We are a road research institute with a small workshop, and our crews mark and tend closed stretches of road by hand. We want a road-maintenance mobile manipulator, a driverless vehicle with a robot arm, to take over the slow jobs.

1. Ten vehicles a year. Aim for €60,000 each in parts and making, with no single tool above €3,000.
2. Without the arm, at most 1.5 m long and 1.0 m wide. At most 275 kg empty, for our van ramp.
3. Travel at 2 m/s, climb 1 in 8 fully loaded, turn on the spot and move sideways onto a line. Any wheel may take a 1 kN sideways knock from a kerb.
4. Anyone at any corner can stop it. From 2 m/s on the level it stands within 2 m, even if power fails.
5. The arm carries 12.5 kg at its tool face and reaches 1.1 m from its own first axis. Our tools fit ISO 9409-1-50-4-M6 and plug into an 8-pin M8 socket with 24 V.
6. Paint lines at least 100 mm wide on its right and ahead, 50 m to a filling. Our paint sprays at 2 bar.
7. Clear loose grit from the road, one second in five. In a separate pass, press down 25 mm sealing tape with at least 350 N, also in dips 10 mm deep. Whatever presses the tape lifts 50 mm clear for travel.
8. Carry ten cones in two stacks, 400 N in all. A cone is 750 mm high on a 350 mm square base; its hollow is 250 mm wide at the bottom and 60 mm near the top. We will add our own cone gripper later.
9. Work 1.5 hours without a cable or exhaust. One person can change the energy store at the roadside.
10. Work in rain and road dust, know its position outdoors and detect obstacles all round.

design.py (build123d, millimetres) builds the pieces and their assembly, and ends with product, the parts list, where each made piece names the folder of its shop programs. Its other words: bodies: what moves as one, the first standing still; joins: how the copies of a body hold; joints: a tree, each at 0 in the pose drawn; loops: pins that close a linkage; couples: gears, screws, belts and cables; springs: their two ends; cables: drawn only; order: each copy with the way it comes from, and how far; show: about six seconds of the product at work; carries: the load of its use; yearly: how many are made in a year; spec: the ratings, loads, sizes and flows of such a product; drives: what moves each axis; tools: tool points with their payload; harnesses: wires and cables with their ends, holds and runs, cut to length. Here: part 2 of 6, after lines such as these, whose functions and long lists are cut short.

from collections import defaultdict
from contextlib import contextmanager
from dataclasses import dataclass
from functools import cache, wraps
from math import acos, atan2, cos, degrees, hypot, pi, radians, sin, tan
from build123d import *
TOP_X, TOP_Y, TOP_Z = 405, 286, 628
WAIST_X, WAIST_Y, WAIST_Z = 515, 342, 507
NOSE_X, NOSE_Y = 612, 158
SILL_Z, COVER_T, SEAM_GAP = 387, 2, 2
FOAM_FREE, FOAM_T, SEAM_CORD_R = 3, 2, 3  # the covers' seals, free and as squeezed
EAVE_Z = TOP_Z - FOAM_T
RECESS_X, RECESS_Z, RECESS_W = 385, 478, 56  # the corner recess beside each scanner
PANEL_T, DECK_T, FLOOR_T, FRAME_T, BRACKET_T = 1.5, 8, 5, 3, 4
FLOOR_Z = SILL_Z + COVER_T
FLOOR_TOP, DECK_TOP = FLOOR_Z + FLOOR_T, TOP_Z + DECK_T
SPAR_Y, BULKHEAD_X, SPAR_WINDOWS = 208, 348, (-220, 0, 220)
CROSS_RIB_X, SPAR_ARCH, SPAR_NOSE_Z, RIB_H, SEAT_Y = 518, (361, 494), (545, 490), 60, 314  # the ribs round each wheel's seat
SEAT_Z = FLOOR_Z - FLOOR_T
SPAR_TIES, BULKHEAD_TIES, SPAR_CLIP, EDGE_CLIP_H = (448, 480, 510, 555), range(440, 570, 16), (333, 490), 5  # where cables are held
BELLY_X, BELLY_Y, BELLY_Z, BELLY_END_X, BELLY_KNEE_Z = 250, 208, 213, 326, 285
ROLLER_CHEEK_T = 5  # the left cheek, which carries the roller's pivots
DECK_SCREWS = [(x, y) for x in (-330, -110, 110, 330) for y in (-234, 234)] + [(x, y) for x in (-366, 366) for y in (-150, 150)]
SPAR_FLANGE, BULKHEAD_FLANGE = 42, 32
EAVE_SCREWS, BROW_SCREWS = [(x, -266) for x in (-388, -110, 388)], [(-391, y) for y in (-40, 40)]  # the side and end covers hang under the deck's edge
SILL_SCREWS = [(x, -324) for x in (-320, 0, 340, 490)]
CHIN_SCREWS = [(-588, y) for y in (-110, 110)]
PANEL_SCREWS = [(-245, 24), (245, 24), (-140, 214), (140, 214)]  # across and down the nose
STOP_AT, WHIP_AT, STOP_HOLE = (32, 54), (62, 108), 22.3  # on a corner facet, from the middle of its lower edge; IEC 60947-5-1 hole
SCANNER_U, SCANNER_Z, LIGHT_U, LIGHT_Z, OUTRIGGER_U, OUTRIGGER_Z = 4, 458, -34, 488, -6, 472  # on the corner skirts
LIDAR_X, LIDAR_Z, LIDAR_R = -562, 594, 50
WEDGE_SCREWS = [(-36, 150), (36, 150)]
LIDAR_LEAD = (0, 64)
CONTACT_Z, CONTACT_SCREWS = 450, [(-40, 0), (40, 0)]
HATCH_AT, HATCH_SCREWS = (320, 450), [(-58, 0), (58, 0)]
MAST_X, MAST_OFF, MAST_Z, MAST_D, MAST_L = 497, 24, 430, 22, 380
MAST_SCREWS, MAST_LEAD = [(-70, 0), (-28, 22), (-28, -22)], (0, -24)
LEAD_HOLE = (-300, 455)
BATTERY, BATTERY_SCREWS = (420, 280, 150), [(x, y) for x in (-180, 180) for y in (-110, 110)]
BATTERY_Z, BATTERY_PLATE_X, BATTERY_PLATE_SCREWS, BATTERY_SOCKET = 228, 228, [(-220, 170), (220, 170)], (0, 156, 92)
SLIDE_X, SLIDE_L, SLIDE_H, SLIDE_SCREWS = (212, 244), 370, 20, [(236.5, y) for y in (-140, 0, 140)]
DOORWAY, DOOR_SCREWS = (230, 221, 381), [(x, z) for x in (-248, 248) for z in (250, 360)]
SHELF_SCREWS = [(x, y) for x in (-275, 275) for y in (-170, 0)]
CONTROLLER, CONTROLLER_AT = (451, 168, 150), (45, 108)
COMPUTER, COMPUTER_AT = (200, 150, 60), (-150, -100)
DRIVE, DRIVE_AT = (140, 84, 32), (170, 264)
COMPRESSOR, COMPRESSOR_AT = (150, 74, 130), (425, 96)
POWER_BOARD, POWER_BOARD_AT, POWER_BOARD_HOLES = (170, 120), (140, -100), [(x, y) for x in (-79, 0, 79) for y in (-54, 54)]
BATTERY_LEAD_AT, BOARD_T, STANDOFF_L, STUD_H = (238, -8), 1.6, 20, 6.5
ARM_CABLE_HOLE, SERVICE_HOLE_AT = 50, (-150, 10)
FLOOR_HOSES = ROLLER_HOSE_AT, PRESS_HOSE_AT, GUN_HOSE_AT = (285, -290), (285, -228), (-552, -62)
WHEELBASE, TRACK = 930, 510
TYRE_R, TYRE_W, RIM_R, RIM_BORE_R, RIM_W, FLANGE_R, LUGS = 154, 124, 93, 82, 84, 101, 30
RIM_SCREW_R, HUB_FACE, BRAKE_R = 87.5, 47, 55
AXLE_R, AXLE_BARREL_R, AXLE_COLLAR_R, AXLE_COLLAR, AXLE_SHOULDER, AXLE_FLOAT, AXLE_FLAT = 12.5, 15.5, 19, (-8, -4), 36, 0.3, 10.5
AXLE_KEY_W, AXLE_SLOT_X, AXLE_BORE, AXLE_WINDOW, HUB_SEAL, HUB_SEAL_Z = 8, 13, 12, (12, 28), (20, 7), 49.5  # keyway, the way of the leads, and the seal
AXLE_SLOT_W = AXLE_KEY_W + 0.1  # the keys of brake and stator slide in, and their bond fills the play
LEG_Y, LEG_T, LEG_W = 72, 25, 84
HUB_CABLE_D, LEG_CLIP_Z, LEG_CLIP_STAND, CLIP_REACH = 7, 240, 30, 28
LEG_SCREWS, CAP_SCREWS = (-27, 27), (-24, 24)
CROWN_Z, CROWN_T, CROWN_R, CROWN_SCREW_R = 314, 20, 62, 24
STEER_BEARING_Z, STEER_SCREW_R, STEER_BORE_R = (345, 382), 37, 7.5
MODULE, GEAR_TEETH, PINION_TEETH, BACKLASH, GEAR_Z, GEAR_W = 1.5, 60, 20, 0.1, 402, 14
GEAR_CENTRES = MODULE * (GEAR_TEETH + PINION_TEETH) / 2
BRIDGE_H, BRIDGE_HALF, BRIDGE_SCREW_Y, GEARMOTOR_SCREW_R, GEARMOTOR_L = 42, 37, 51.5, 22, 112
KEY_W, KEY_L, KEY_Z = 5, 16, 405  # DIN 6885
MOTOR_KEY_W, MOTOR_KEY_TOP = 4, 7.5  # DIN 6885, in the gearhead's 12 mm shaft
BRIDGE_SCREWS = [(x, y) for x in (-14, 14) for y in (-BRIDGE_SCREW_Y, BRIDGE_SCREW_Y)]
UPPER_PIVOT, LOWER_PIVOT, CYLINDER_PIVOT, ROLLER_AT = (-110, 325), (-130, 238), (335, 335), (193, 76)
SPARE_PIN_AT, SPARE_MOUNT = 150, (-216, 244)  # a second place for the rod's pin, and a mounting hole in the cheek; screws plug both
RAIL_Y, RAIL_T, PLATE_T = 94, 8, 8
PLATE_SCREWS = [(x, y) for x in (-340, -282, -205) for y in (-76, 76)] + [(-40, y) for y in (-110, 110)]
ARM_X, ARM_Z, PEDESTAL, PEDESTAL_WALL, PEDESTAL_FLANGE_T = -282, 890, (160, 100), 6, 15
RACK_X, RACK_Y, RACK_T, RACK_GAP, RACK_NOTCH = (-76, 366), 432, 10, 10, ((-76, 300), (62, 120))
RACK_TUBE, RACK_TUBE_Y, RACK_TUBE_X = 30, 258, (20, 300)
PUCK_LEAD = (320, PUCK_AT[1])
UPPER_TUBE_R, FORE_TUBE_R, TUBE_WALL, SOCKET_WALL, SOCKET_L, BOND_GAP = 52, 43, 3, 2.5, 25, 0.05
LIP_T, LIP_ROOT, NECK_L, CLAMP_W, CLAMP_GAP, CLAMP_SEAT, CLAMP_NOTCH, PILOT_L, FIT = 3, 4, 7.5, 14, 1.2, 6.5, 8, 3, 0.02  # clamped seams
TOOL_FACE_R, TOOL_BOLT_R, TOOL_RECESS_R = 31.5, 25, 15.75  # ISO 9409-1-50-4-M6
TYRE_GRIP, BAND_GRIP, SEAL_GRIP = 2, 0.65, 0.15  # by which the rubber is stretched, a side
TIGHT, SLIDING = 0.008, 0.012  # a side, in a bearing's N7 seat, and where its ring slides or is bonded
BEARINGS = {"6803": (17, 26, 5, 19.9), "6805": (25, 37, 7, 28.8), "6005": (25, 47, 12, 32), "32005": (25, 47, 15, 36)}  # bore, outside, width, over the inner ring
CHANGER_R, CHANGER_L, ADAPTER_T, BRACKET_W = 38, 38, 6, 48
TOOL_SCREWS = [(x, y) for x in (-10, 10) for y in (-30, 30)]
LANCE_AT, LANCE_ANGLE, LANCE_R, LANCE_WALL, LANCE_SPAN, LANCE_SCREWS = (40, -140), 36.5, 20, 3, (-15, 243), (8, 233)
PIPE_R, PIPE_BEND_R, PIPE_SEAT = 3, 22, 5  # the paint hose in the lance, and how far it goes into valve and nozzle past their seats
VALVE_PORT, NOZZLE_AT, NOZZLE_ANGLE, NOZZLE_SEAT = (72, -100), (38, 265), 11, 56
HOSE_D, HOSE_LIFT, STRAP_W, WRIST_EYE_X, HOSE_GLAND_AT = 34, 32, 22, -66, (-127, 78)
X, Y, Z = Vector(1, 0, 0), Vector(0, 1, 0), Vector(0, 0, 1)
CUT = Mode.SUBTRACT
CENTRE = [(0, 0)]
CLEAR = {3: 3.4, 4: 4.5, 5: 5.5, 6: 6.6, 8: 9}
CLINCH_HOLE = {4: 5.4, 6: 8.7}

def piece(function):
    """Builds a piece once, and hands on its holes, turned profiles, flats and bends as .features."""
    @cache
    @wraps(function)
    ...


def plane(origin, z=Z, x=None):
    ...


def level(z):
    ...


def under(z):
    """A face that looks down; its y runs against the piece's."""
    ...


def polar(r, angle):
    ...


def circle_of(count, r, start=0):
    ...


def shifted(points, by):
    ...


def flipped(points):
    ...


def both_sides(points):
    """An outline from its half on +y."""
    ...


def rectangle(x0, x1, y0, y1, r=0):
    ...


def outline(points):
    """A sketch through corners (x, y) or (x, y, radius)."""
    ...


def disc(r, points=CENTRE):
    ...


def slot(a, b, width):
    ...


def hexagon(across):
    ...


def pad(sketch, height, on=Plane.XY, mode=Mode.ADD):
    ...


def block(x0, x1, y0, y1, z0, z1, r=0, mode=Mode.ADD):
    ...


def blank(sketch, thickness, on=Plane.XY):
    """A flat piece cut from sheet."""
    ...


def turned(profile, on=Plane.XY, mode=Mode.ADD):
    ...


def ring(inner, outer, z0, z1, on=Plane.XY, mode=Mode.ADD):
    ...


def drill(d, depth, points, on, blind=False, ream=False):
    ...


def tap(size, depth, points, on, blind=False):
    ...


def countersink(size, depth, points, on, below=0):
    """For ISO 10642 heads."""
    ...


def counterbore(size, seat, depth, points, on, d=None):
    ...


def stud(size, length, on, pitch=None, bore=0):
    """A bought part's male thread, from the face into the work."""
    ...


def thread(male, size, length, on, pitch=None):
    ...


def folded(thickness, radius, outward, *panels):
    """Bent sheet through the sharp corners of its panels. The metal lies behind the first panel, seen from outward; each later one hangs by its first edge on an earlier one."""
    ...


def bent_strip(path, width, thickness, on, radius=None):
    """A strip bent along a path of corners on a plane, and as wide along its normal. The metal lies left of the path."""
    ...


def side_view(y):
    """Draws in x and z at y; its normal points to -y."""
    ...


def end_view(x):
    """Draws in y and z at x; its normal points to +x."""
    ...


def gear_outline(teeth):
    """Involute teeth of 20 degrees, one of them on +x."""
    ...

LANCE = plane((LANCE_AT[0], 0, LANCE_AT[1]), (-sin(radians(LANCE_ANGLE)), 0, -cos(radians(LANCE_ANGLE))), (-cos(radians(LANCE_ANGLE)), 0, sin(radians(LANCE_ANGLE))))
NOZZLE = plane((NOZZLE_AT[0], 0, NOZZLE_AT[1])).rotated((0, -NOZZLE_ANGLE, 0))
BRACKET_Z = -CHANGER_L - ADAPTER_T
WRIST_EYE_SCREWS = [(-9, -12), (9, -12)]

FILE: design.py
@piece
def make_tool_changer():
    with BuildPart() as changer:
        turned([(0, 4), (TOOL_RECESS_R - FIT, 4, 0.5), (TOOL_RECESS_R - FIT, 0), (CHANGER_R, 0, 1), (CHANGER_R, -20), (CHANGER_R - 2, -21), (CHANGER_R, -22), (CHANGER_R, -CHANGER_L, 2), (0, -CHANGER_L)])
        block(-CHANGER_R - 2, -30, -16, 16, -20, -4)
        counterbore(6, CHANGER_L - 8, CHANGER_L, circle_of(4, TOOL_BOLT_R, 45), under(-CHANGER_L))
        tap(5, 12, TOOL_SCREWS, under(-CHANGER_L), blind=True)
        tap(4, 10, WRIST_EYE_SCREWS, plane((-CHANGER_R - 2, 0, 0), -X), blind=True)
        drill(6, 7, [(TOOL_BOLT_R, 0)], Plane.XY, blind=True)
    return changer


@piece
def make_tool_adapter():
    with BuildPart() as adapter:
        blank(disc(CHANGER_R), ADAPTER_T)
        drill(CLEAR[5], ADAPTER_T, TOOL_SCREWS, level(ADAPTER_T))
    return adapter


@cache
def pipe_way():
    """From the dosing valve to the nozzle, in the lance's frame."""
    x, z = VALVE_PORT
    corners = [*(LANCE.to_local_coords(Vector(x, 0, z + dz)) for dz in (PIPE_SEAT, -18)), (11, 0, LANCE_SPAN[1] + 9), *(NOZZLE.from_local_coords((0, 0, h)) for h in (4, NOZZLE_SEAT + PIPE_SEAT))]
    with BuildLine() as way:
        FilletPolyline(*corners, radius=PIPE_BEND_R)
    return way.wire()


@piece
def make_lance_hose():  # in one length, so that no paint touches the prints
    way = pipe_way()
    with BuildPart() as hose:
        sweep(plane(way @ 0, way % 0) * (disc(PIPE_R) - disc(PIPE_R - 1)), way)
    return hose


@piece
def make_lance_bracket():
    (x, z), way = VALVE_PORT, LANCE * pipe_way()
    with BuildPart() as bracket:
        pad(outline([(-31, BRACKET_Z), (31, BRACKET_Z), (34, -72, 10), (x - 12, z), (x + 10, z, 4), (108, -135, 5), (76, -180, 5), (58, -168), (36, -196, 4), (-12, -164, 6), (-10, -92, 20), (-31, -56)]), BRACKET_W, side_view(BRACKET_W / 2))
        ring(0, CHANGER_R + 2, BRACKET_Z - 10, BRACKET_Z)
        drill(CLEAR[5], 10, TOOL_SCREWS, level(BRACKET_Z))
        ring(0, LANCE_R + 0.15, LANCE_SPAN[0], 90, LANCE, CUT)
        sweep(plane(way @ 0, way % 0) * disc(PIPE_R + 1.5), way, mode=CUT)
        drill(13, 13, [(x, 0)], level(z))
        drill(CLEAR[3], 5, CENTRE, plane(LANCE.from_local_coords((0, 0, LANCE_SCREWS[0])) - Y * BRACKET_W / 2, -Y))
    return bracket


@piece
def make_lance_barrel():
    with BuildPart() as barrel:
        ring(LANCE_R - LANCE_WALL, LANCE_R, *LANCE_SPAN)
        tap(3, LANCE_WALL + 0.5, [(0, z) for z in LANCE_SCREWS], side_view(-LANCE_R))
    return barrel


@piece
def make_lance_head():
    end = LANCE_SPAN[1]
    channel = Face((Plane.XZ.location.inverse() * pipe_way()).offset_2d(PIPE_R + 0.3)) & rectangle(0, 60, end, NOZZLE_AT[1] + NOZZLE_SEAT - 12.5)
    with BuildPart() as head:
        turned([(0, end - 18), (BRACKET_W / 2, end - 18), (BRACKET_W / 2, end + 4), (15, end + 14), (0, end + 14)])
        pad(outline([(-6, end), (22, end), (48, end + 20, 4), (46, end + 34), (28, end + 32), (20, end + 22, 3), (9, end + 22, 3), (2, end + 78, 2), (-6, end + 78, 2)]), 16, side_view(8))
        pad(rectangle(-10, 10, -10, 10, 3), NOZZLE_SEAT, NOZZLE)
        ring(0, LANCE_R + 0.15, end - 18, end, mode=CUT)
        pad(channel, -BRACKET_W, side_view(-PIPE_R - 0.3), CUT)  # open to the far side
        drill(11, 13, CENTRE, NOZZLE.offset(NOZZLE_SEAT))
        drill(CLEAR[3], 5, [(0, LANCE_SCREWS[1])], side_view(-BRACKET_W / 2))
    return head


@piece
def make_nozzle():
    with BuildPart() as nozzle:
        pad(hexagon(14), 6)
        turned([(0, 6), (5.5, 6), (5.5, 24), (8, 34), (8, 38), (0, 38)])
        stud(10, 10, Plane.XY)
        drill(4, 48, CENTRE, level(38))
        ring(0, PIPE_R, -10, PIPE_SEAT, mode=CUT)
    return nozzle


DOSING = plane((-9, 0, 65), -LANCE.z_dir, Y)
LEVER_SEAT, LEVER_L, TIE_AT = plane((7.5, 0, 16), X, Y), 52, 44


@piece
def make_dosing_valve():
    with BuildPart() as valve:
        pad(hexagon(17), 8)
        ring(0, 7.5, 8, 76)
        turned([(0, -8), (15, -8, 2), (15, 30), (13, 30), (13, 36), (15, 36), (15, 100, 2), (6, 100), (6, 122), (0, 122)], DOSING)
        stud(12, 9, Plane.XY)
        ring(0, PIPE_R, -9, PIPE_SEAT, mode=CUT)
        tap(10, 9, CENTRE, DOSING_INLET)
        ring(0, 2, -4, 0, LEVER_SEAT, CUT)
    return valve


DOSING_INLET = plane(DOSING.from_local_coords((0, 0, -8)), LANCE.z_dir, Y)


@piece
def make_brass_elbow():
    with BuildPart() as elbow:
        pad(hexagon(16), 18)
        ring(0, 6, 0, 22, plane((0, 0, 11), X))
        stud(10, 8, Plane.XY, bore=5)
    return elbow


@piece
def make_valve_lever():
    """Shuts the paint off by hand."""
    arm = plane(LEVER_SEAT.origin + X * 4, -LANCE.z_dir)
    with BuildPart() as lever:
        ring(0, 4, 0, 8, LEVER_SEAT)
        turned([(0, 0), (2.5, 0), (2.5, LEVER_L - 12), (4.5, LEVER_L - 9), (4.5, LEVER_L, 2), (0, LEVER_L)], arm)
        ring(0, 2, -4, 0, LEVER_SEAT)
    return lever


@piece
def make_valve_tie():
    with BuildPart() as tie:
        pad(disc(16.2) - disc(15) + rectangle(15, 21, -3, 3) + rectangle(20, 105, -0.6, 0.6), 3.6)
    return tie


def strap_loop(tube_r, out):
    """What a strap encloses on its way round the tube and over a holder's foot."""
    foot_r, foot_x = 30, tube_r - 24
    angle = degrees(acos((tube_r - foot_r) / foot_x))
    (ax, ay), (bx, by) = polar(tube_r + out, angle), polar(foot_r + out, angle)
    with BuildSketch() as loop:
        with BuildLine():
            ThreePointArc((ax, ay), (-tube_r - out, 0), (ax, -ay))
            ThreePointArc((foot_x + bx, -by), (foot_x + foot_r + out, 0), (foot_x + bx, by))
            for side in (-1, 1):
                Line((ax, side * ay), (foot_x + bx, side * by))
        make_face()
    return loop.sketch


@piece
def make_strap(tube_r, buckle_angle):
    buckle = plane((*polar(tube_r + 1, buckle_angle), 0), (*polar(1, buckle_angle), 0), Z)
    with BuildPart() as strap:
        pad(strap_loop(tube_r, 2) - strap_loop(tube_r, -BAND_GRIP), STRAP_W, level(-STRAP_W / 2))
        pad(rectangle(-STRAP_W / 2 - 3, STRAP_W / 2 + 3, -8, 8, 3) - rectangle(-STRAP_W / 2, STRAP_W / 2, -4, 4), 4, buckle)
    return strap


@piece
def make_hose_holder(tube_r):
    """A saddle on an arm tube, with a tunnel for its strap and an eye for the hose."""
    eye = tube_r + HOSE_LIFT
    with BuildPart() as holder:
        pad(outline(both_sides([(tube_r - 8, 22), (tube_r + 6, 20), (eye, 14)])), STRAP_W + 10, level(-STRAP_W / 2 - 5))
        pad(disc(HOSE_D / 2 + 5, [(eye, 0)]), STRAP_W + 10, level(-STRAP_W / 2 - 5))
        pad(disc(HOSE_D / 2 + 0.3, [(eye, 0)]), 60, level(-30), CUT)
        ring(0, tube_r, -30, 30, mode=CUT)
        pad(strap_loop(tube_r, 2.6) - strap_loop(tube_r, 0), STRAP_W + 0.6, level(-STRAP_W / 2 - 0.3), CUT)
    return holder


@piece
def make_wrist_hose_holder():
    with BuildPart() as holder:
        block(WRIST_EYE_X, -CHANGER_R - 2, -16, 16, -22, -2)
        pad(disc(HOSE_D / 2 + 5, [(WRIST_EYE_X, 0)]), 20, level(-22))
        pad(disc(HOSE_D / 2 + 0.3, [(WRIST_EYE_X, 0)]), 20, level(-22), CUT)
        counterbore(4, 46, 50, WRIST_EYE_SCREWS, plane((-CHANGER_R - 52, 0, 0), -X))
    return holder


@piece
def make_hose_coupling():
    with BuildPart() as coupling:
        pad(hexagon(36), 8)
        turned([(0, 8), (18, 8), (18, 30, 1), (0, 30)])
        stud(8, PLATE_T, Plane.XY)
    return coupling


WRIST_COUPLING = (-30, 26)


@piece
def make_wrist_coupling():
    (low, top), r = WRIST_COUPLING, HOSE_D / 2 + 0.2
    with BuildPart() as coupling:
        turned([(0, low), (r, low, 1), (r, -2), (r + 2.5, -2), (r + 2.5, 6, 1), (15, 6), (15, top, 2), (0, top)])
    return coupling


# ======== Wheel modules. Hub pieces lie along z, which points to the leg, with x up; steering pieces stand on the road under their axis, with y toward the leg.
LEG_MIDDLE, LEG_END, CROWN_TOP = LEG_Y + LEG_T / 2, LEG_Y + LEG_T, CROWN_Z + CROWN_T
RIM_SCREWS, HUB_COVER_SCREWS, BRAKE_PINS = circle_of(6, RIM_SCREW_R, 30), circle_of(3, RIM_SCREW_R), circle_of(3, 40)


@piece
def make_tyre():
    half = TYRE_W / 2
    with BuildPart() as tyre:
        revolve(Plane.XZ * outline(both_sides([(RIM_R - TYRE_GRIP, RIM_W / 2), (FLANGE_R + 2, RIM_W / 2), (FLANGE_R + 3, half - 6, 3), (122, half + 1, 30), (TYRE_R - 3, half - 4, 20), (TYRE_R, 14)])), Axis.Z)
        for z in (-17, 17):
            ring(TYRE_R - 5, TYRE_R + 1, z - 2, z + 2, mode=CUT)
        for side in (-1, 1):
            with Locations((0, 0, side * 44)), PolarLocations(TYRE_R, LUGS, start_angle=side * 90 / LUGS):
                Box(18, 7, 54, rotation=(side * 15, -side * 14, 0), mode=CUT)
    return tyre


@piece
def make_rim():
    half = RIM_W / 2
    with BuildPart() as rim:
        turned([(RIM_BORE_R, -half, 0.5), (RIM_R, -half, 1), (RIM_R, half, 1), (RIM_BORE_R, half, 0.5)])
        for face in (level(half), under(-half)):
            tap(5, 13, RIM_SCREWS, face, blind=True)
        tap(4, 9, HUB_COVER_SCREWS, under(-half), blind=True)
    return rim


@piece
def make_hub_cover(outer):
    """The outer one is closed, and the tyre passes over it; the inner one is the rim's flange, and carries the seal."""
    half, race_r, back = RIM_W / 2, BEARINGS["6005"][1] / 2 - TIGHT, AXLE_SHOULDER + BEARINGS["6005"][2]
    seal_r, boss = HUB_SEAL[0], HUB_FACE + 4.8 if outer else HUB_SEAL_Z + HUB_SEAL[1]
    edge_r, middle = (RIM_R, [(0, boss), (0, back + 0.5), (18, back + 0.5)]) if outer else (FLANGE_R, [(seal_r, boss, 0.5), (seal_r, HUB_SEAL_Z), (18, HUB_SEAL_Z)])
    with BuildPart() as cover:
        turned([(race_r, AXLE_SHOULDER, 0.5), (32, AXLE_SHOULDER, 0.5), (32, half - 2), (RIM_BORE_R - FIT, half - 2, 0.5), (RIM_BORE_R - FIT, half), (edge_r, half, 0.5), (edge_r, HUB_FACE, 0.5),
                (36, HUB_FACE), (32, boss), *middle, (18, back), (race_r, back)])
        drill(CLEAR[5], HUB_FACE - half, RIM_SCREWS, level(HUB_FACE))
        if outer:
            drill(5, 3.5, BRAKE_PINS, under(half - 2), blind=True)
            countersink(4, HUB_FACE - half, HUB_COVER_SCREWS, level(HUB_FACE))
            tap(4, boss - back, CENTRE, level(boss))
    return cover


WHEEL_SLOTS = [(polar(48, angle), polar(76, angle)) for angle in range(0, 360, 60)]
WHEEL_SLOT_W, DISC_H, DISC_FACE = 15, 11, 8


@piece
def make_wheel_disc():
    """It is the rim's outer flange: with it off the tyre comes off, and the motor stays shut."""
    flange = RIM_W / 2 - HUB_FACE
    with BuildPart() as wheel:
        turned([(0, 5), (74, 5), (79, 0), (RIM_R + 0.2, 0), (RIM_R + 0.2, flange, 0.5), (FLANGE_R, flange, 1), (FLANGE_R, DISC_H, 1.5), (FLANGE_R - 5, DISC_H), (FLANGE_R - 8, DISC_FACE), (0, DISC_FACE)])
        for a, b in WHEEL_SLOTS:
            pad(slot(a, b, WHEEL_SLOT_W), DISC_H, mode=CUT)
        counterbore(5, 4, DISC_FACE, RIM_SCREWS, level(DISC_FACE))
        drill(CLEAR[4], 3, CENTRE, level(DISC_FACE))
    return wheel


@piece
def make_axle():  # brake and stator stop on its collar, which sets the brake's gap
    seat, barrel, (low, high), end, inner = AXLE_R - SLIDING, AXLE_BARREL_R, AXLE_COLLAR, AXLE_SHOULDER + 10, AXLE_SHOULDER - AXLE_FLOAT
    with BuildPart() as axle:
        turned([(0, -end), (seat, -end, 0.5), (seat, -AXLE_SHOULDER), (barrel, -AXLE_SHOULDER, 0.5), (barrel, low), (AXLE_COLLAR_R, low), (AXLE_COLLAR_R, high), (barrel, high),
                (barrel, inner, 0.5), (seat, inner), (seat, LEG_END, 1), (0, LEG_END)])
        block(AXLE_SLOT_X, 20, -AXLE_SLOT_W / 2, AXLE_SLOT_W / 2, -end, end, mode=CUT)
        pad(slot(*[(0, z) for z in AXLE_WINDOW], AXLE_BORE + 1), 30, end_view(-AXLE_BORE / 2 - 0.5), CUT)
        drill(AXLE_BORE, LEG_END - AXLE_WINDOW[1], CENTRE, level(LEG_END), blind=True)
        block(-20, -AXLE_FLAT, -20, 20, LEG_Y, LEG_END, mode=CUT)
    return axle


@piece
def make_hub_stator():
    with BuildPart() as stator:
        turned([(AXLE_BARREL_R + FIT, AXLE_COLLAR[1]), (24, AXLE_COLLAR[1]), (24, 2), (52, 2), (52, -10), (73.4, -10), (73.4, 26), (52, 26), (52, 6), (24, 6), (24, 12), (AXLE_BARREL_R + FIT, 12)])
        block(AXLE_SLOT_X + 0.1, 17, -AXLE_KEY_W / 2 + FIT, AXLE_KEY_W / 2 - FIT, AXLE_COLLAR[1], 8)
        with BuildSketch(level(-16)):
            with PolarLocations(63, 27):
                Rectangle(16, 10)
        extrude(amount=48)
        drill(14, 4, circle_of(6, 38), level(6))
    return stator


@piece
def make_magnet_ring():
    with BuildPart() as magnets:
        ring(74, RIM_BORE_R - FIT, -10, 26)
    return magnets


@piece
def make_wheel_brake():
    with BuildPart() as brake:
        turned([(AXLE_BARREL_R + FIT, -31.7), (BRAKE_R, -31.7), (BRAKE_R, -17, 1), (45, -17), (45, AXLE_COLLAR[0]), (AXLE_BARREL_R + FIT, AXLE_COLLAR[0])])
        block(AXLE_SLOT_X + 0.1, 17, -AXLE_KEY_W / 2 + FIT, AXLE_KEY_W / 2 - FIT, -31.7, AXLE_COLLAR[0])
    return brake


@piece
def make_wheel_brake_disc():
    with BuildPart() as armature:
        turned([(24, -32), (BRAKE_R, -32), (BRAKE_R, -36), (45, -36), (45, -40), (32.1, -40), (32.1, -AXLE_SHOULDER), (24, -AXLE_SHOULDER)])
        pad(disc(2.45, BRAKE_PINS), 3, level(-43))
    return armature


LEG_FOOT, CAP_T, CABLE_WAY = TYRE_R - 6, 20, 14
GUSSET_Z, GUSSET_SCREWS = 284, [(68, CROWN_Z + CROWN_T / 2), (82, 296)]  # into crown and leg
LEG_CLIP = plane((CLIP_REACH, LEG_END, LEG_CLIP_Z), Y)


@piece
def make_leg():
    with BuildPart() as leg:
        pad(outline([(-34, LEG_FOOT), (34, LEG_FOOT), (LEG_W / 2, GUSSET_Z), (LEG_W / 2, CROWN_Z), (-LEG_W / 2, CROWN_Z), (-LEG_W / 2, GUSSET_Z)]), LEG_T, side_view(LEG_END))
        pad(slot((0, TYRE_R), (0, TYRE_R - 20), 2 * AXLE_R), LEG_T, side_view(LEG_END), CUT)
        tap(8, 22, [(x, LEG_MIDDLE) for x in LEG_SCREWS], level(CROWN_Z), blind=True)
        tap(8, 18, [(x, -LEG_MIDDLE) for x in CAP_SCREWS], under(LEG_FOOT), blind=True)
        tap(4, 8, CENTRE, LEG_CLIP, blind=True)
        for side in (-1, 1):
            tap(4, 6, CENTRE, plane((side * LEG_W / 2, *GUSSET_SCREWS[1]), X * side), blind=True)
    return leg


@piece
def make_gusset():
    with BuildPart() as gusset:
        blank(outline([(56, CROWN_TOP - 1, 2), (90, CROWN_TOP - 1, 2), (90, GUSSET_Z + 2, 2), (74, GUSSET_Z + 2, 2), (56, CROWN_Z, 2)]), FRAME_T)
        drill(CLEAR[4], FRAME_T, GUSSET_SCREWS, level(FRAME_T))
    return gusset


@piece
def make_axle_cap():  # bears on the axle's flat
    with BuildPart() as cap:
        block(-34, 34, -LEG_T / 2, LEG_T / 2, 0, CAP_T)
        drill(CLEAR[8], CAP_T, [(x, 0) for x in CAP_SCREWS], level(CAP_T))
    return cap


@piece
def make_crown():
    with BuildSketch() as plan:
        Circle(CROWN_R)
        add(rectangle(-LEG_W / 2, LEG_W / 2, 0, LEG_END + 4, 8))
        fillet(plan.vertices().filter_by_position(Axis.Y, 20, CROWN_R), 20)
    with BuildPart() as crown:
        pad(plan.sketch, CROWN_T)
        ring(0, 13, 0, CROWN_T, mode=CUT)
        pad(slot((0, 0), (0, LEG_END + 20), CABLE_WAY), 12, mode=CUT)
        counterbore(6, 7, CROWN_T, circle_of(4, CROWN_SCREW_R, 45), under(0))
        counterbore(8, 9, CROWN_T, [(x, LEG_MIDDLE) for x in LEG_SCREWS], level(CROWN_T))
        for side in (-1, 1):
            tap(4, 6, CENTRE, plane((side * LEG_W / 2, GUSSET_SCREWS[0][0], CROWN_T / 2), X * side), blind=True)
    return crown


NUT_Z = GEAR_Z + GEAR_W
STEER_SEAT_R = AXLE_R + 0.008  # ground to m5
STEER_THREAD = {"male": True, "d": 24, "pitch": 1.5, "from": [0, 0, NUT_Z + 14], "to": [0, 0, NUT_Z + 1]}


@piece
def make_steering_shaft():
    low, seat = STEER_BEARING_Z[0], STEER_SEAT_R
    with BuildPart() as shaft:
        turned([(STEER_BORE_R, CROWN_TOP - 4, 2), (13 - FIT, CROWN_TOP - 4, 0.5), (13 - FIT, CROWN_TOP), (31, CROWN_TOP), (31, low - 3, 0.5), (15.5, low - 3), (15.5, low), (seat, low),
                (seat, NUT_Z - 2.5, 0.3), (10.8, NUT_Z - 2.5), (10.8, NUT_Z + 1), (12, NUT_Z + 1), (12, NUT_Z + 14, 1), (STEER_BORE_R, NUT_Z + 14, 1)])
        pad(slot((0, KEY_Z - (KEY_L - KEY_W) / 2), (0, KEY_Z + (KEY_L - KEY_W) / 2), KEY_W), 5, end_view(AXLE_R - 3), CUT)
        tap(6, low - 3 - CROWN_TOP, circle_of(4, CROWN_SCREW_R, 45), under(CROWN_TOP))
    return shaft


@piece
def make_steering_housing():
    (low, high), race_r, width = STEER_BEARING_Z, BEARINGS["32005"][1] / 2 - TIGHT, BEARINGS["32005"][2]
    with BuildPart() as housing:
        turned([(40.04, low - 3, 0.5), (40.04, low + 2), (46, low + 2), (46, SEAT_Z, 0.5), (29.8, SEAT_Z), (29.8, high + width, 1), (race_r, high + width, 0.5), (race_r, high), (20, high),
                (20, low + width), (race_r, low + width), (race_r, low - 1, 0.5), (36, low - 1), (36, low - 3)])
        tap(6, 17, circle_of(4, STEER_SCREW_R, 45), level(SEAT_Z), blind=True)
    return housing


@piece
def make_seal_carrier():
    low, foot = STEER_BEARING_Z[0], CROWN_TOP + 1
    with BuildPart() as carrier:
        turned([(36, foot, 0.5), (58, foot, 1), (58, low + 2, 4), (40, low + 2, 0.5), (40, low - 3), (36, low - 3)])
    return carrier


@piece
def make_steering_seal():
    with BuildPart() as seal:
        turned([(32, 0), (36, 0), (36, 5), (34.5, 5), (34.5, 1.5), (33, 1.5), (32, 4.5), (31, 4)])
    return seal


@piece
def make_steering_gear():
    hub = STEER_BEARING_Z[1] + BEARINGS["32005"][2] - GEAR_Z
    with BuildPart() as gear:
        turned([(STEER_SEAT_R + 0.012, hub, 0.5), (17, hub), (17, 0), (MODULE * (GEAR_TEETH / 2 + 1), 0), (MODULE * (GEAR_TEETH / 2 + 1), GEAR_W), (STEER_SEAT_R + 0.012, GEAR_W, 0.5)])
        pad(gear_outline(GEAR_TEETH), GEAR_W - hub, level(hub), Mode.INTERSECT)
        block(0, AXLE_R + 2.3, -KEY_W / 2, KEY_W / 2, hub, GEAR_W, mode=CUT)
    return gear


PINION_SCREW = plane((13, 0, GEAR_W + 4.5), X)


@piece
def make_steering_pinion():
    tip_r = MODULE * (PINION_TEETH / 2 + 1)
    with BuildPart() as pinion:
        turned([(6, 0, 0.3), (tip_r, 0), (tip_r, GEAR_W), (13, GEAR_W), (13, GEAR_W + 9, 0.5), (6, GEAR_W + 9, 0.3)])
        pad(gear_outline(PINION_TEETH), GEAR_W + 9, mode=Mode.INTERSECT)
        block(0, MOTOR_KEY_TOP + 0.3, -MOTOR_KEY_W / 2, MOTOR_KEY_W / 2, 0, GEAR_W + 9, mode=CUT)
        tap(5, 5.5, CENTRE, PINION_SCREW)
    return pinion


@piece
def make_motor_bridge():
    foot = BRIDGE_SCREW_Y + 6
    with BuildPart() as bridge:
        bent_strip([(foot, BRACKET_T), (BRIDGE_HALF, BRACKET_T), (BRIDGE_HALF, BRIDGE_H), (-BRIDGE_HALF, BRIDGE_H), (-BRIDGE_HALF, BRACKET_T), (-foot, BRACKET_T)], 46, BRACKET_T, end_view(-23), BRACKET_T)
        drill(32.2, BRACKET_T, CENTRE, level(BRIDGE_H))
        drill(CLEAR[5], BRACKET_T, circle_of(4, GEARMOTOR_SCREW_R, 45), level(BRIDGE_H))
        drill(CLEAR[5] + 0.5, BRACKET_T, BRIDGE_SCREWS, level(BRACKET_T))  # the play sets the backlash
    return bridge


@piece
def make_steering_motor():
    with BuildPart() as motor:
        turned([(6.1, -2), (16, -2), (16, 0), (27, 0, 1), (27, 45), (25, 45), (25, 48), (28, 48), (28, 96), (24, 96), (24, GEARMOTOR_L, 2), (0, GEARMOTOR_L), (0, 10), (6.1, 10)])
        tap(5, 10, circle_of(4, GEARMOTOR_SCREW_R, 45), under(0), blind=True)
    return motor


@piece
def make_steering_motor_shaft():
    with BuildPart() as shaft:
        turned([(0, -33), (5.99, -33, 0.5), (5.99, 9.9), (0, 9.9)])
        pad(slot((0, -29), (0, -13), MOTOR_KEY_W - FIT), MOTOR_KEY_TOP, Plane.YZ)
    return shaft


# ======== Frame and covers, drawn about the middle of the vehicle
CORNERS = {"front left": (-1, -1), "front right": (-1, 1), "rear left": (1, -1), "rear right": (1, 1)}
NOSE = plane((-TOP_X, 0, EAVE_Z), (WAIST_Z - EAVE_Z, 0, NOSE_X - TOP_X), Y)  # x across, y down the slope
FRONT = plane((-NOSE_X, 0, 0), -X)
SKIRT_HALF = hypot(NOSE_X - WAIST_X, WAIST_Y - NOSE_Y) / 2
COMPRESSOR_BASE = plane((*COMPRESSOR_AT, FLOOR_TOP), Z, Y)
LEFT_SIDE, DOOR = side_view(-WAIST_Y), plane((0, BELLY_Y, 0), Y)


def facet_corners(side):
    return Vector(-NOSE_X, side * NOSE_Y, WAIST_Z), Vector(-WAIST_X, side * WAIST_Y, WAIST_Z), Vector(-TOP_X, side * TOP_Y, EAVE_Z)


def facet(side):
    """The three-cornered face beside the nose."""
    nose, waist, top = facet_corners(side)
    return plane((nose + waist) / 2, (top - nose).cross(waist - nose) * side)


def skirt(side):
    """The upright face below it; its y is the height above the road."""
    nose, waist, _ = facet_corners(side)
    return plane((nose + waist) / 2 - Z * WAIST_Z, Z.cross(waist - nose) * side)


def spot(on, point):
    return plane(on.from_local_coords(point), on.z_dir, on.x_dir)


def stop_seat(side):
    return spot(facet(side), (-side * STOP_AT[0], STOP_AT[1]))


LINER_START, LINER_END = skirt(-1).from_local_coords((SKIRT_HALF - RECESS_W - 2, 0, -4)), Vector(-RECESS_X + 4, 4 - WAIST_Y)
LINER = plane(LINER_START, (LINER_END - LINER_START).cross(Z))
CORNER_PLATE_SCREWS = [(30, 436), (70, 466)]
SCANNER_SCREWS = [(SCANNER_U + u, SCANNER_Z - 30) for u in (-20, 20)]
OUTRIGGER_SCREWS = [(OUTRIGGER_U + u, OUTRIGGER_Z) for u in (-12, 12)]


def unit_screws(size, at):
    """The holes in the feet of a bought box."""
    return shifted([(x * (size[0] / 2 + 7), x * (size[1] / 2 - 12)) for x in (-1, 1)] + [(x * (size[0] / 2 + 7), -x * (size[1] / 2 - 12)) for x in (-1, 1) if size[0] > 180], at)


def turned_round(points):
    return points + [(-p[0], -p[1], *p[2:]) for p in points]


@piece
def make_floor():
    top = level(FLOOR_T)
    with BuildPart() as floor:
        blank(outline(turned_round([(5 - WAIST_X, WAIST_Y - 6), (6 - NOSE_X, NOSE_Y - 2), (6 - NOSE_X, 2 - NOSE_Y), (LINER_START.X, LINER_START.Y), (LINER_END.X - 7, 6 - WAIST_Y)])), FLOOR_T)
        block(-264, 264, -190, 190, 0, FLOOR_T, 20, CUT)
        drill(6, FLOOR_T, [p for p in unit_screws(CONTROLLER, CONTROLLER_AT) if p[0] > 0], top)  # so that these screws can't bottom
        for sx, sy in CORNERS.values():
            axis = (sx * WHEELBASE / 2, sy * TRACK / 2)
            drill(60, FLOOR_T, [axis], top)
            drill(CLEAR[6], FLOOR_T, shifted(circle_of(4, STEER_SCREW_R, 45), axis), top)
            tap(5, FLOOR_T, shifted(BRIDGE_SCREWS, (axis[0] - sx * GEAR_CENTRES, axis[1])), top)
            tap(4, FLOOR_T, unit_screws(DRIVE, (sx * DRIVE_AT[0], sy * DRIVE_AT[1])), top)
        tap(5, FLOOR_T, turned_round(SILL_SCREWS + CHIN_SCREWS) + SHELF_SCREWS, top)
        tap(4, FLOOR_T, unit_screws(COMPRESSOR, (0, 0)), COMPRESSOR_BASE.offset(-FLOOR_Z))
        drill(14, FLOOR_T, FLOOR_HOSES, top)
    return floor


@piece
def make_edge_clip():
    with BuildPart() as clip:
        block(-6, 6, -3, 3, -9, EDGE_CLIP_H)
        block(-FRAME_T / 2, FRAME_T / 2, -3, 3, -9, 0, mode=CUT)
        block(-3.5, 3.5, -3, 3, 1, EDGE_CLIP_H - 1.5, mode=CUT)
    return clip


SPAR_NUTS, BULKHEAD_NUTS = [p for p in DECK_SCREWS if p[1] < -SPAR_Y], [p for p in DECK_SCREWS if p[0] < -BULKHEAD_X]
SPAR_FACE, SPAR_CLIP_NUTS = side_view(-SPAR_Y - FRAME_T), [(end * SPAR_CLIP[0], SPAR_CLIP[1] - CLIP_REACH) for end in (-1, 1)]


@piece
def make_spar():  # it runs on past the wheels' seats, and arches over their gears
    end = BULKHEAD_X + 8
    half = [(TOP_Z, end), (SPAR_NOSE_Z[0], end), (SPAR_NOSE_Z[1], CROSS_RIB_X), (FLOOR_TOP, CROSS_RIB_X)]
    with BuildPart() as spar:
        folded(FRAME_T, FRAME_T, Y, [(x, -SPAR_Y, z) for z, x in both_sides(half)], [(x, -SPAR_Y - out, TOP_Z) for x, out in ((-end, 0), (end, 0), (end, SPAR_FLANGE), (-end, SPAR_FLANGE))])
        for x0, x1 in (SPAR_ARCH, (-SPAR_ARCH[1], -SPAR_ARCH[0])):
            pad(rectangle(x0, x1, FLOOR_TOP - 20, FLOOR_TOP + RIB_H, 12), FRAME_T, side_view(-SPAR_Y), CUT)
        for x in SPAR_WINDOWS:
            pad(rectangle(x - 90, x + 90, FLOOR_TOP + 35, TOP_Z - 45, 12), FRAME_T, side_view(-SPAR_Y), CUT)
        drill(CLINCH_HOLE[4], FRAME_T, SPAR_CLIP_NUTS, SPAR_FACE)
        drill(CLINCH_HOLE[6], FRAME_T, SPAR_NUTS, level(TOP_Z))
    return spar

@piece
def make_bulkhead():
    with BuildPart() as bulkhead:
        bent_strip([(-BULKHEAD_X, FLOOR_TOP), (-BULKHEAD_X, TOP_Z), (-BULKHEAD_X - BULKHEAD_FLANGE, TOP_Z)], 2 * SPAR_Y, FRAME_T, side_view(SPAR_Y), FRAME_T)
        for y in (-106, 106):  # the arm controller passes these
            pad(rectangle(y - 88, y + 88, FLOOR_TOP + 30, TOP_Z - 45, 12), -FRAME_T, end_view(-BULKHEAD_X), CUT)
        drill(CLINCH_HOLE[6], FRAME_T, BULKHEAD_NUTS, level(TOP_Z))
    return bulkhead


@piece
def make_cross_rib():
    half = [(0, 285), (28, 285), (RIB_H, SPAR_Y + 6), (RIB_H, 120), (34, 60, 30)]
    with BuildPart() as rib:
        blank(outline([(y, z, *r) for z, y, *r in both_sides(half)]), FRAME_T)
    return rib


@piece
def make_corner_rib():
    root = SPAR_Y + FRAME_T
    with BuildPart() as rib:
        blank(outline([(root, 0), (SEAT_Y, 0), (SEAT_Y, 25), (root, 75)]), FRAME_T)
    return rib


@piece
def make_wheel_seat():  # doubles the floor over a steering housing
    side, top = SEAT_Y - TRACK / 2, level(FLOOR_T)
    with BuildPart() as seat:
        blank(outline([(-105, -68, 10), (61, -68, 10), (61, 30, 10), (-10, side, 10), (-105, side, 10)]), FLOOR_T)
        drill(60, FLOOR_T, CENTRE, top)
        drill(CLEAR[6], FLOOR_T, circle_of(4, STEER_SCREW_R, 45) + shifted(BRIDGE_SCREWS, (-GEAR_CENTRES, 0)), top)
    return seat


BELLY = [(-BELLY_END_X, FLOOR_Z), (-BELLY_END_X, BELLY_KNEE_Z), (-BELLY_X, BELLY_Z), (BELLY_X, BELLY_Z), (BELLY_END_X, BELLY_KNEE_Z), (BELLY_END_X, FLOOR_Z)]


@piece
def make_battery_tray():
    with BuildPart() as tray:
        bent_strip(BELLY, 2 * BELLY_Y - FRAME_T - ROLLER_CHEEK_T, COVER_T, side_view(BELLY_Y - FRAME_T))
        drill(CLEAR[6], COVER_T, turned_round(SLIDE_SCREWS), under(BELLY_Z))
        drill(CLEAR[5], COVER_T, flipped(BATTERY_PLATE_SCREWS), under(BELLY_Z))
    return tray


@piece
def make_battery_plate():  # a drawer with a hand hole
    top = level(FLOOR_T)
    with BuildPart() as plate:
        blank(rectangle(-BATTERY_PLATE_X, BATTERY_PLATE_X, -200, 200, 12), FLOOR_T)
        pad(slot((-160, 174), (-85, 174), 26), FLOOR_T, mode=CUT)
        block(-160, 160, -170, 110, 0, FLOOR_T, 20, CUT)
        countersink(6, FLOOR_T, BATTERY_SCREWS, under(0))
        tap(5, FLOOR_T, BATTERY_PLATE_SCREWS, top)
    return plate


SLIDE_Z = BELLY_Z + COVER_T
SLIDE_GROOVE = (BATTERY_PLATE_X + 0.5, BATTERY_Z - FLOOR_T, BATTERY_Z + 1)


@piece
def make_battery_slide():
    half = SLIDE_L / 2
    with BuildPart() as slide:
        block(*SLIDE_X, -half, half, SLIDE_Z, SLIDE_Z + SLIDE_H)
        block(SLIDE_X[0], SLIDE_GROOVE[0], -half, half, *SLIDE_GROOVE[1:], mode=CUT)
        tap(6, SLIDE_H, SLIDE_SCREWS, under(SLIDE_Z))
        drill(CLEAR[5], SLIDE_H, both_sides(BATTERY_PLATE_SCREWS[1:]), under(SLIDE_Z))
    return slide


@piece
def make_battery_door():
    x, low, high = DOORWAY
    with BuildPart() as door:
        blank(outline([(side, z, 4) for z, side in both_sides([(low - 7, x + 16), (low + 5, x + 28), (high + 7, x + 28)])]), FRAME_T)
        drill(CLEAR[4], FRAME_T, DOOR_SCREWS, level(FRAME_T))
    return door


@piece
def make_belly_cheek(left):
    x, low, high = DOORWAY
    with BuildPart() as cheek:
        blank(outline(BELLY), ROLLER_CHEEK_T if left else FRAME_T)
        if left:
            drill(12.2, ROLLER_CHEEK_T, [UPPER_PIVOT, LOWER_PIVOT], level(ROLLER_CHEEK_T))
            tap(5, ROLLER_CHEEK_T, [SPARE_MOUNT], level(ROLLER_CHEEK_T))
        else:  # the battery slides out on this side
            block(-x, x, low, high, 0, FRAME_T, 2, CUT)
            drill(CLINCH_HOLE[4], FRAME_T, DOOR_SCREWS, level(FRAME_T))
    return cheek


@piece
def make_recess_liner():
    with BuildPart() as liner:
        blank(rectangle(0, (LINER_END - LINER_START).length - 8, FLOOR_TOP, WAIST_Z - 6), FRAME_T, level(-FRAME_T))
        tap(3, FRAME_T, CORNER_PLATE_SCREWS, Plane.XY)
    return liner


@piece
def make_corner_plate():
    with BuildPart() as plate:
        blank(outline([(12, 418, 2), (52, 420, 4), (74, 454, 4), (146, 462, 2), (146, 474, 2), (52, 476, 4), (38, 452, 4), (10, 448, 2)]), COVER_T)
        drill(CLEAR[3], COVER_T, CORNER_PLATE_SCREWS, level(COVER_T))
    return plate


@piece
def make_shelf():
    top = level(FLOOR_T)
    with BuildPart() as shelf:
        blank(rectangle(-290, 290, -198, 198, 10), FLOOR_T)
        for (length, width, _), at in ((CONTROLLER, CONTROLLER_AT), (COMPUTER, COMPUTER_AT)):  # air reaches their undersides
            pad(rectangle(20 - length / 2, length / 2 - 20, 20 - width / 2, width / 2 - 20, 15), FLOOR_T, plane(at), CUT)
        drill(CLEAR[5], FLOOR_T, SHELF_SCREWS, top)
        drill(44, FLOOR_T, [BATTERY_LEAD_AT], top)
        tap(4, FLOOR_T, unit_screws(CONTROLLER, CONTROLLER_AT) + unit_screws(COMPUTER, COMPUTER_AT), top)
        tap(3, FLOOR_T, shifted(POWER_BOARD_HOLES, POWER_BOARD_AT), top)
    return shelf


@piece
def make_side_cover(left):
    top_x, waist_x = TOP_X - SEAM_GAP, WAIST_X - SEAM_GAP
    edge = lambda x0, x1, y, z: [(x0, -y, z), (x1, -y, z)]
    with BuildPart() as cover:
        folded(COVER_T, COVER_T, (0, WAIST_Z - EAVE_Z, WAIST_Y - TOP_Y),
               edge(-waist_x, waist_x, WAIST_Y, WAIST_Z) + edge(top_x, -top_x, TOP_Y, EAVE_Z),
               edge(2 - top_x, top_x - 2, TOP_Y, EAVE_Z) + edge(top_x - 2, 2 - top_x, SPAR_Y + SPAR_FLANGE + SEAM_GAP, EAVE_Z),
               edge(-waist_x, waist_x, WAIST_Y, WAIST_Z) + edge(waist_x, -RECESS_X, WAIST_Y, SILL_Z) + edge(-RECESS_X, -waist_x, WAIST_Y, RECESS_Z),
               edge(-RECESS_X, waist_x - 8, WAIST_Y, SILL_Z) + edge(waist_x - 8, -RECESS_X, WAIST_Y - 26, SILL_Z))
        drill(CLINCH_HOLE[4], COVER_T, [(x if left else -x, y) for x, y in EAVE_SCREWS], level(EAVE_Z))
        drill(CLEAR[5] + 0.5, COVER_T, flipped(SILL_SCREWS), under(SILL_Z))
        drill(10, COVER_T, [LEAD_HOLE], LEFT_SIDE)
        if left:
            drill(CLEAR[5], COVER_T, shifted(MAST_SCREWS, (MAST_X, MAST_Z)), LEFT_SIDE)
            drill(12, COVER_T, shifted([MAST_LEAD], (MAST_X, MAST_Z)), LEFT_SIDE)
            pad(rectangle(-46, 46, -20, 20, 6), -COVER_T, spot(LEFT_SIDE, HATCH_AT), CUT)
            drill(CLINCH_HOLE[4], COVER_T, shifted(HATCH_SCREWS, HATCH_AT), LEFT_SIDE)
    return cover


@piece
def make_end_cover(front):
    across = lambda x, y, z: [(x, -y, z), (x, y, z)]
    inner, outer, chin = SKIRT_HALF - SEAM_GAP, SKIRT_HALF - 0.5, NOSE_Y - 0.5
    skirts = {1: [(inner, WAIST_Z), (-outer, WAIST_Z), (-outer, SILL_Z), (inner, SILL_Z)],
              -1: [(-inner, WAIST_Z), (outer, WAIST_Z), (outer, RECESS_Z), (SKIRT_HALF - RECESS_W, RECESS_Z), (SKIRT_HALF - RECESS_W, SILL_Z), (-inner, SILL_Z)]}
    with BuildPart() as cover:
        folded(COVER_T, COVER_T, NOSE.z_dir,
               across(-TOP_X, TOP_Y, EAVE_Z) + across(-NOSE_X, -NOSE_Y, WAIST_Z),
               *[[facet_corners(side)[k] for k in (2, 0, 1)] for side in skirts],
               across(-TOP_X, SPAR_Y + SPAR_FLANGE, EAVE_Z) + across(-BULKHEAD_X - BULKHEAD_FLANGE - SEAM_GAP, -SPAR_Y - SPAR_FLANGE, EAVE_Z),
               across(-NOSE_X, chin, WAIST_Z) + across(-NOSE_X, -chin, SILL_Z),
               *[[skirt(side).from_local_coords(p) for p in corners] for side, corners in skirts.items()],
               across(-NOSE_X, chin - 6, SILL_Z) + across(34 - NOSE_X, 6 - chin, SILL_Z))
        pad(outline([(-205, 50, 15), (205, 50, 15), (130, 196, 15), (-130, 196, 15)]), -COVER_T, NOSE, CUT)  # service opening
        drill(CLINCH_HOLE[4], COVER_T, PANEL_SCREWS, NOSE)
        drill(CLINCH_HOLE[4], COVER_T, BROW_SCREWS, level(EAVE_Z))
        drill(CLEAR[5] + 0.5, COVER_T, CHIN_SCREWS, under(SILL_Z))
        for side in skirts:
            drill(STOP_HOLE, COVER_T, CENTRE, stop_seat(side))
        drill(CLEAR[4], COVER_T, SCANNER_SCREWS, skirt(-1))
        drill(8, COVER_T, [(LIGHT_U, LIGHT_Z)], skirt(-1))
        if front:
            drill(10.3, COVER_T, [(-WHIP_AT[0], WHIP_AT[1])], facet(1))
            drill(CLEAR[5], COVER_T, OUTRIGGER_SCREWS, skirt(1))
            drill(10, COVER_T, [(OUTRIGGER_U, OUTRIGGER_Z - 45)], skirt(1))
            drill(CLEAR[4], COVER_T, shifted(CONTACT_SCREWS, (0, CONTACT_Z)), FRONT)
            drill(24, COVER_T, [(0, CONTACT_Z)], FRONT)
        else:
            drill(STOP_HOLE, COVER_T, [(0, CONTACT_Z)], FRONT)
    return cover


@piece
def make_seam_cord(side):
    """Fills the seam between an end cover and a side cover from behind"""
    _, waist, top = facet_corners(side)
    brow, knee = top + Vector(1.6, -side * 2.6, -2.6), waist + Vector(3, -side * 3.4, -0.8)
    way = [Vector(brow.X, side * (SPAR_Y + SPAR_FLANGE), brow.Z), brow, knee, Vector(knee.X, knee.Y, FLOOR_TOP if side > 0 else RECESS_Z)]
    covers = [make_end_cover(True), Rot(0, 0, 180 * (side > 0)) * make_side_cover(side < 0)]
    with BuildPart() as cord:
        for a, b in zip(way, way[1:]):
            pad(disc(SEAM_CORD_R), (b - a).length, plane(a, b - a))
        with Locations(brow, knee):
            Sphere(SEAM_CORD_R + 0.3)
        add(covers, mode=CUT)
        split(bisect_by=level(EAVE_Z), keep=Keep.BOTTOM)
    return cord


def panel_outline():
    half = [(68, 30), (130, 12), (268, 12, 3), (150, 226, 3)]
    return outline(half + [(-p[0], *p[1:]) for p in reversed(half)])


@piece
def make_nose_panel(front):
    with BuildPart() as panel:
        blank(panel_outline(), PANEL_T)
        drill(CLEAR[4], PANEL_T, PANEL_SCREWS + WEDGE_SCREWS * front, level(PANEL_T))
        if front:
            drill(12.2, PANEL_T, [LIDAR_LEAD], level(PANEL_T))
    return panel


@piece
def make_panel_gasket():
    tape = panel_outline() - offset(panel_outline(), -20, kind=Kind.INTERSECTION)
    with BuildPart() as gasket:
        pad(tape, FOAM_FREE)
        drill(CLEAR[4], FOAM_FREE, PANEL_SCREWS, level(FOAM_FREE))
    return gasket


@piece
def make_foam_frame(half, y0, y1, width, holes=()):  # round an opening of these sizes
    with BuildPart() as frame:
        block(-half - width, half + width, y0 - width, y1 + width, 0, FOAM_FREE)
        block(-half, half, y0, y1, 0, FOAM_FREE, mode=CUT)
        if holes:
            drill(CLEAR[4], FOAM_FREE, holes, level(FOAM_FREE))
    return frame


@piece
def make_hatch():
    with BuildPart() as hatch:
        blank(rectangle(-68, 68, -32, 32, 5), COVER_T)
        drill(CLEAR[4], COVER_T, HATCH_SCREWS, level(COVER_T))
    return hatch


RACK_TUBE_SCREWS = [(x, y) for x in RACK_TUBE_X for y in (-RACK_TUBE_Y, RACK_TUBE_Y)]
COVER_SCREWS = both_sides(EAVE_SCREWS) + turned_round(BROW_SCREWS)


@piece
def make_deck():
    top = level(DECK_T)
    with BuildPart() as deck:
        blank(rectangle(5 - TOP_X, TOP_X - 5, 6 - TOP_Y, TOP_Y - 6, 8), DECK_T)
        countersink(6, DECK_T, DECK_SCREWS, top)
        countersink(4, DECK_T, COVER_SCREWS, top)
        tap(8, DECK_T, PLATE_SCREWS, top)
        tap(6, DECK_T, RACK_TUBE_SCREWS, top)
        drill(ARM_CABLE_HOLE, DECK_T, [(ARM_X, 0), SERVICE_HOLE_AT], top)
        drill(14, DECK_T, [PUCK_LEAD], top)
    return deck


# ======== Sensors, buttons and aerials on the body
PANEL_FACE = NOSE.offset(FOAM_T + PANEL_T)
LIDAR = plane((LIDAR_X, 0, LIDAR_Z), -X)
LIDAR_SCREWS, LIDAR_PLUG, LIDAR_GLAND = circle_of(2, 36), plane((LIDAR_X - 9, 0, LIDAR_Z + LIDAR_R - 3)), spot(PANEL_FACE, LIDAR_LEAD)


@piece
def make_lidar_wedge():
    """In the frame of the nose panel."""
    vehicle = PANEL_FACE.location.inverse()
    face = Plane(vehicle * LIDAR.location)
    with BuildPart() as wedge:
        pad(outline([(LIDAR_X, 520), (LIDAR_X, LIDAR_Z + 46, 3), (LIDAR_X + 24, LIDAR_Z + 46, 6), (-450, 578), (-450, 520)]), 104, Plane(vehicle * side_view(52).location))
        split(bisect_by=Plane.XY)
        counterbore(5, 100, 110, LIDAR_SCREWS, plane(face.origin - face.z_dir * 110, -face.z_dir, face.x_dir))
        drill(5, 8, flipped(WEDGE_SCREWS), under(0), blind=True)
    return wedge


@piece
def make_lidar():
    fins = [p for z in range(24, 54, 6) for p in ((LIDAR_R, z), (LIDAR_R - 4, z), (LIDAR_R - 4, z + 3), (LIDAR_R, z + 3))]
    with BuildPart() as lidar:
        turned([(0, 0), (LIDAR_R - 3, 0), (LIDAR_R - 3, 18), (LIDAR_R, 20), *fins, (LIDAR_R, 62, 2), (0, 62)])
        tap(5, 9, LIDAR_SCREWS, under(0), blind=True)
    return lidar


@piece
def make_lidar_plug():
    with BuildPart() as plug:
        turned([(0, 0), (7.5, 0), (7.5, 9), (6.5, 9), (6.5, 22, 2), (0, 22)])
        turned([(0, 0), (5.5, 0), (5.5, 14), (4, 22), (0, 22)], plane((0, 0, 15), X))
    return plug


@piece
def make_panel_gland():
    with BuildPart() as gland:
        turned([(0, 0), (8, 0), (8, 3), (6, 3), (5, 10), (0, 10)])
        stud(12, 12, Plane.XY)
    return gland


@piece
def make_dome(r, height, rounding):
    with BuildPart() as dome:
        revolve(Plane.XZ * outline([(0, 0), (r, 0), (r, height, rounding), (0, height)]), Axis.Z)
    return dome


SCANNER_W, SCANNER_H, SCANNER_DROP = 60, 56, 100


@piece
def make_scanner_bracket():
    """Its z points out of the skirt, its y up from the scanner's roof."""
    with BuildPart() as bracket:
        bent_strip([(0, 70), (0, 0), (-SCANNER_DROP, 0), (-SCANNER_DROP, 50)][::-1], 70, COVER_T, end_view(-35))
        drill(CLEAR[4], COVER_T, shifted(SCANNER_SCREWS, (-SCANNER_U, -SCANNER_Z)), level(COVER_T))
        drill(14, COVER_T, CENTRE, plane((0, 0, 24), Y))
    return bracket


@piece
def make_scanner():
    with BuildPart() as scanner:
        pad(rectangle(-SCANNER_W / 2, SCANNER_W / 2, COVER_T, COVER_T + SCANNER_W, 5), SCANNER_H - 5, side_view(-5))
        tap(4, 8, flipped(shifted(SCANNER_SCREWS, (-SCANNER_U, -SCANNER_Z))), under(COVER_T), blind=True)
    return scanner


@piece
def make_scanner_hood():
    with BuildPart() as hood:
        turned([(0, 0), (25, 0), (19, 34, 3), (0, 34)], plane((0, -SCANNER_H, COVER_T + SCANNER_W / 2), -Y))
    return hood


@piece
def make_stop_button():
    with BuildPart() as button:
        revolve(Plane.XZ * outline([(0, 1.5), (14, 1.5), (14, 8), (10, 8), (10, 14), (16, 14), (16, 27, 6), (0, 28)]), Axis.Z)
        stud(22, 16, level(1.5), 1)
    return button


@piece
def make_switch_handle():  # on the tail
    with BuildPart() as handle:
        block(-32, 32, -32, 32, 0, 4, 5)
        ring(0, 24, 4, 12)
        block(-6, 6, -24, 24, 12, 26, 5)
        stud(22, 14.5, Plane.XY, 1)
    return handle


@piece
def make_contact_block(half, depth):
    with BuildPart() as contacts:
        block(-half, half, -half, half, -depth, 0, 4)
        ring(0, 11, -14, 0, mode=CUT)
        thread(False, 22, 14, Plane.XY, 1)
    return contacts


@piece
def make_light_strip():
    with BuildPart() as strip:
        pad(slot((-54, 0), (54, 0), 9), 2.5)
    return strip


@piece
def make_charging_block():
    with BuildPart() as contacts:
        block(-52, 52, -34, 34, 0, 8, 4)
        for y in (-12, 12):
            block(-36, 36, y - 7, y + 7, 5, 8, 2, CUT)
        tap(4, 7, CONTACT_SCREWS, under(0))
    return contacts


@piece
def make_charging_strip():
    with BuildPart() as strip:
        block(-36, 36, -7, 7, -3, 1.5, 2)
    return strip


AERIAL_OUT, OUTRIGGER = 77, (40, 30, 112)


@piece
def make_outrigger():
    w, h, length = OUTRIGGER
    with BuildPart() as bar:
        block(-w / 2, w / 2, -h / 2, h / 2, 0, length)
        tap(5, 12, shifted(OUTRIGGER_SCREWS, (-OUTRIGGER_U, -OUTRIGGER_Z)), under(0), blind=True)
        tap(12, h, CENTRE, plane((0, h / 2, AERIAL_OUT), Y))
    return bar


@piece
def make_outrigger_backing():  # spreads a knock over the thin cover
    with BuildPart() as backing:
        blank(rectangle(OUTRIGGER_U - 60, OUTRIGGER_U + 60, OUTRIGGER_Z - 34, OUTRIGGER_Z + 28, 6), FRAME_T)
        drill(CLEAR[5], FRAME_T, OUTRIGGER_SCREWS, level(FRAME_T))
    return backing


@piece
def make_mast_backing():  # reaches from the cover's sill to its waist
    with BuildPart() as backing:
        blank(rectangle(-95, 13, -36, 68, 6), FRAME_T)
        drill(CLEAR[5], FRAME_T, MAST_SCREWS, level(FRAME_T))
        drill(14, FRAME_T, [MAST_LEAD], level(FRAME_T))
    return backing


@piece
def make_aerial():
    with BuildPart() as aerial:
        turned([(0, 0), (19, 0), (19, 6), (13, 8), (13, 128), (18, 138), (18, 160), (15, 166), (15, 172), (21, 174), (21, 186, 3), (0, 186)])
        stud(12, OUTRIGGER[1], Plane.XY)
    return aerial


@piece
def make_whip():
    with BuildPart() as whip:
        turned([(0, 0), (11, 0), (9, 14), (4, 22), (3, 40), (1.3, 42), (1.3, 70), (3, 72), (3, 96), (1.3, 98), (1.3, 165), (3, 167), (3, 205), (1.2, 207), (1.2, 305), (0, 305)])
        stud(10, 12, Plane.XY)
    return whip


@piece
def make_mast_bracket():
    """Its z points out of the side cover, its y up the mast."""
    with BuildPart() as bracket:
        pad(outline([(-84, 0), (24, 0), (24, 44, 6), (-20, 44, 6), (-44, 18, 10), (-84, 18, 4)]), 80, side_view(40))
        drill(MAST_D + 0.1, 45, CENTRE, plane((0, 40, MAST_OFF), Y))
        drill(12, 80, CENTRE, plane((0, 40, MAST_OFF), Y))
        drill(14, MAST_OFF, flipped([MAST_LEAD]), under(0))
        drill(6, 12, MAST_SCREWS, under(0), blind=True)
        drill(7, 11, [(0, 20)], level(44))
    return bracket


@piece
def make_satellite_antenna():
    with BuildPart() as antenna:
        revolve(Plane.XZ * outline([(0, 0), (MAST_D / 2 + BOND_GAP, 0), (MAST_D / 2 + BOND_GAP, -30), (17, -30), (19, 12), (72, 22), (78, 32, 3), (45, 54, 60), (0, 56)]), Axis.Z)
    return antenna


@piece
def make_puck_antenna():
    with BuildPart() as puck:
        revolve(Plane.XZ * outline([(0, 0), (38, 0), (36, 40, 26), (0, 42)]), Axis.Z)
        stud(10, RACK_T, Plane.XY)
    return puck


# ======== Electrics in the body
@piece
def make_battery():
    (length, width, height), (x, y, z) = BATTERY, BATTERY_SOCKET
    with BuildPart() as battery:
        block(-length / 2, length / 2, -width / 2, width / 2, 0, height, 10)
        block(x - 60, x, width / 2, y + 16, z - 30, z + 30, 3)
        tap(6, 12, BATTERY_SCREWS, under(0), blind=True)
    return battery


@piece
def make_unit(size):
    """A ribbed box on two feet."""
    length, width, height = size
    with BuildPart() as unit:
        block(-length / 2, length / 2, -width / 2, width / 2, 0, height, 4)
        block(-length / 2 - 14, length / 2 + 14, -width / 2, width / 2, 0, 3, 4)
        with Locations((0, 0, height / 2 + 3)), GridLocations(length / 10, width, 8, 2):
            Box(length / 20, 6, height - 6, mode=CUT)
        drill(CLEAR[4], 3, unit_screws(size, (0, 0)), level(3))
    return unit
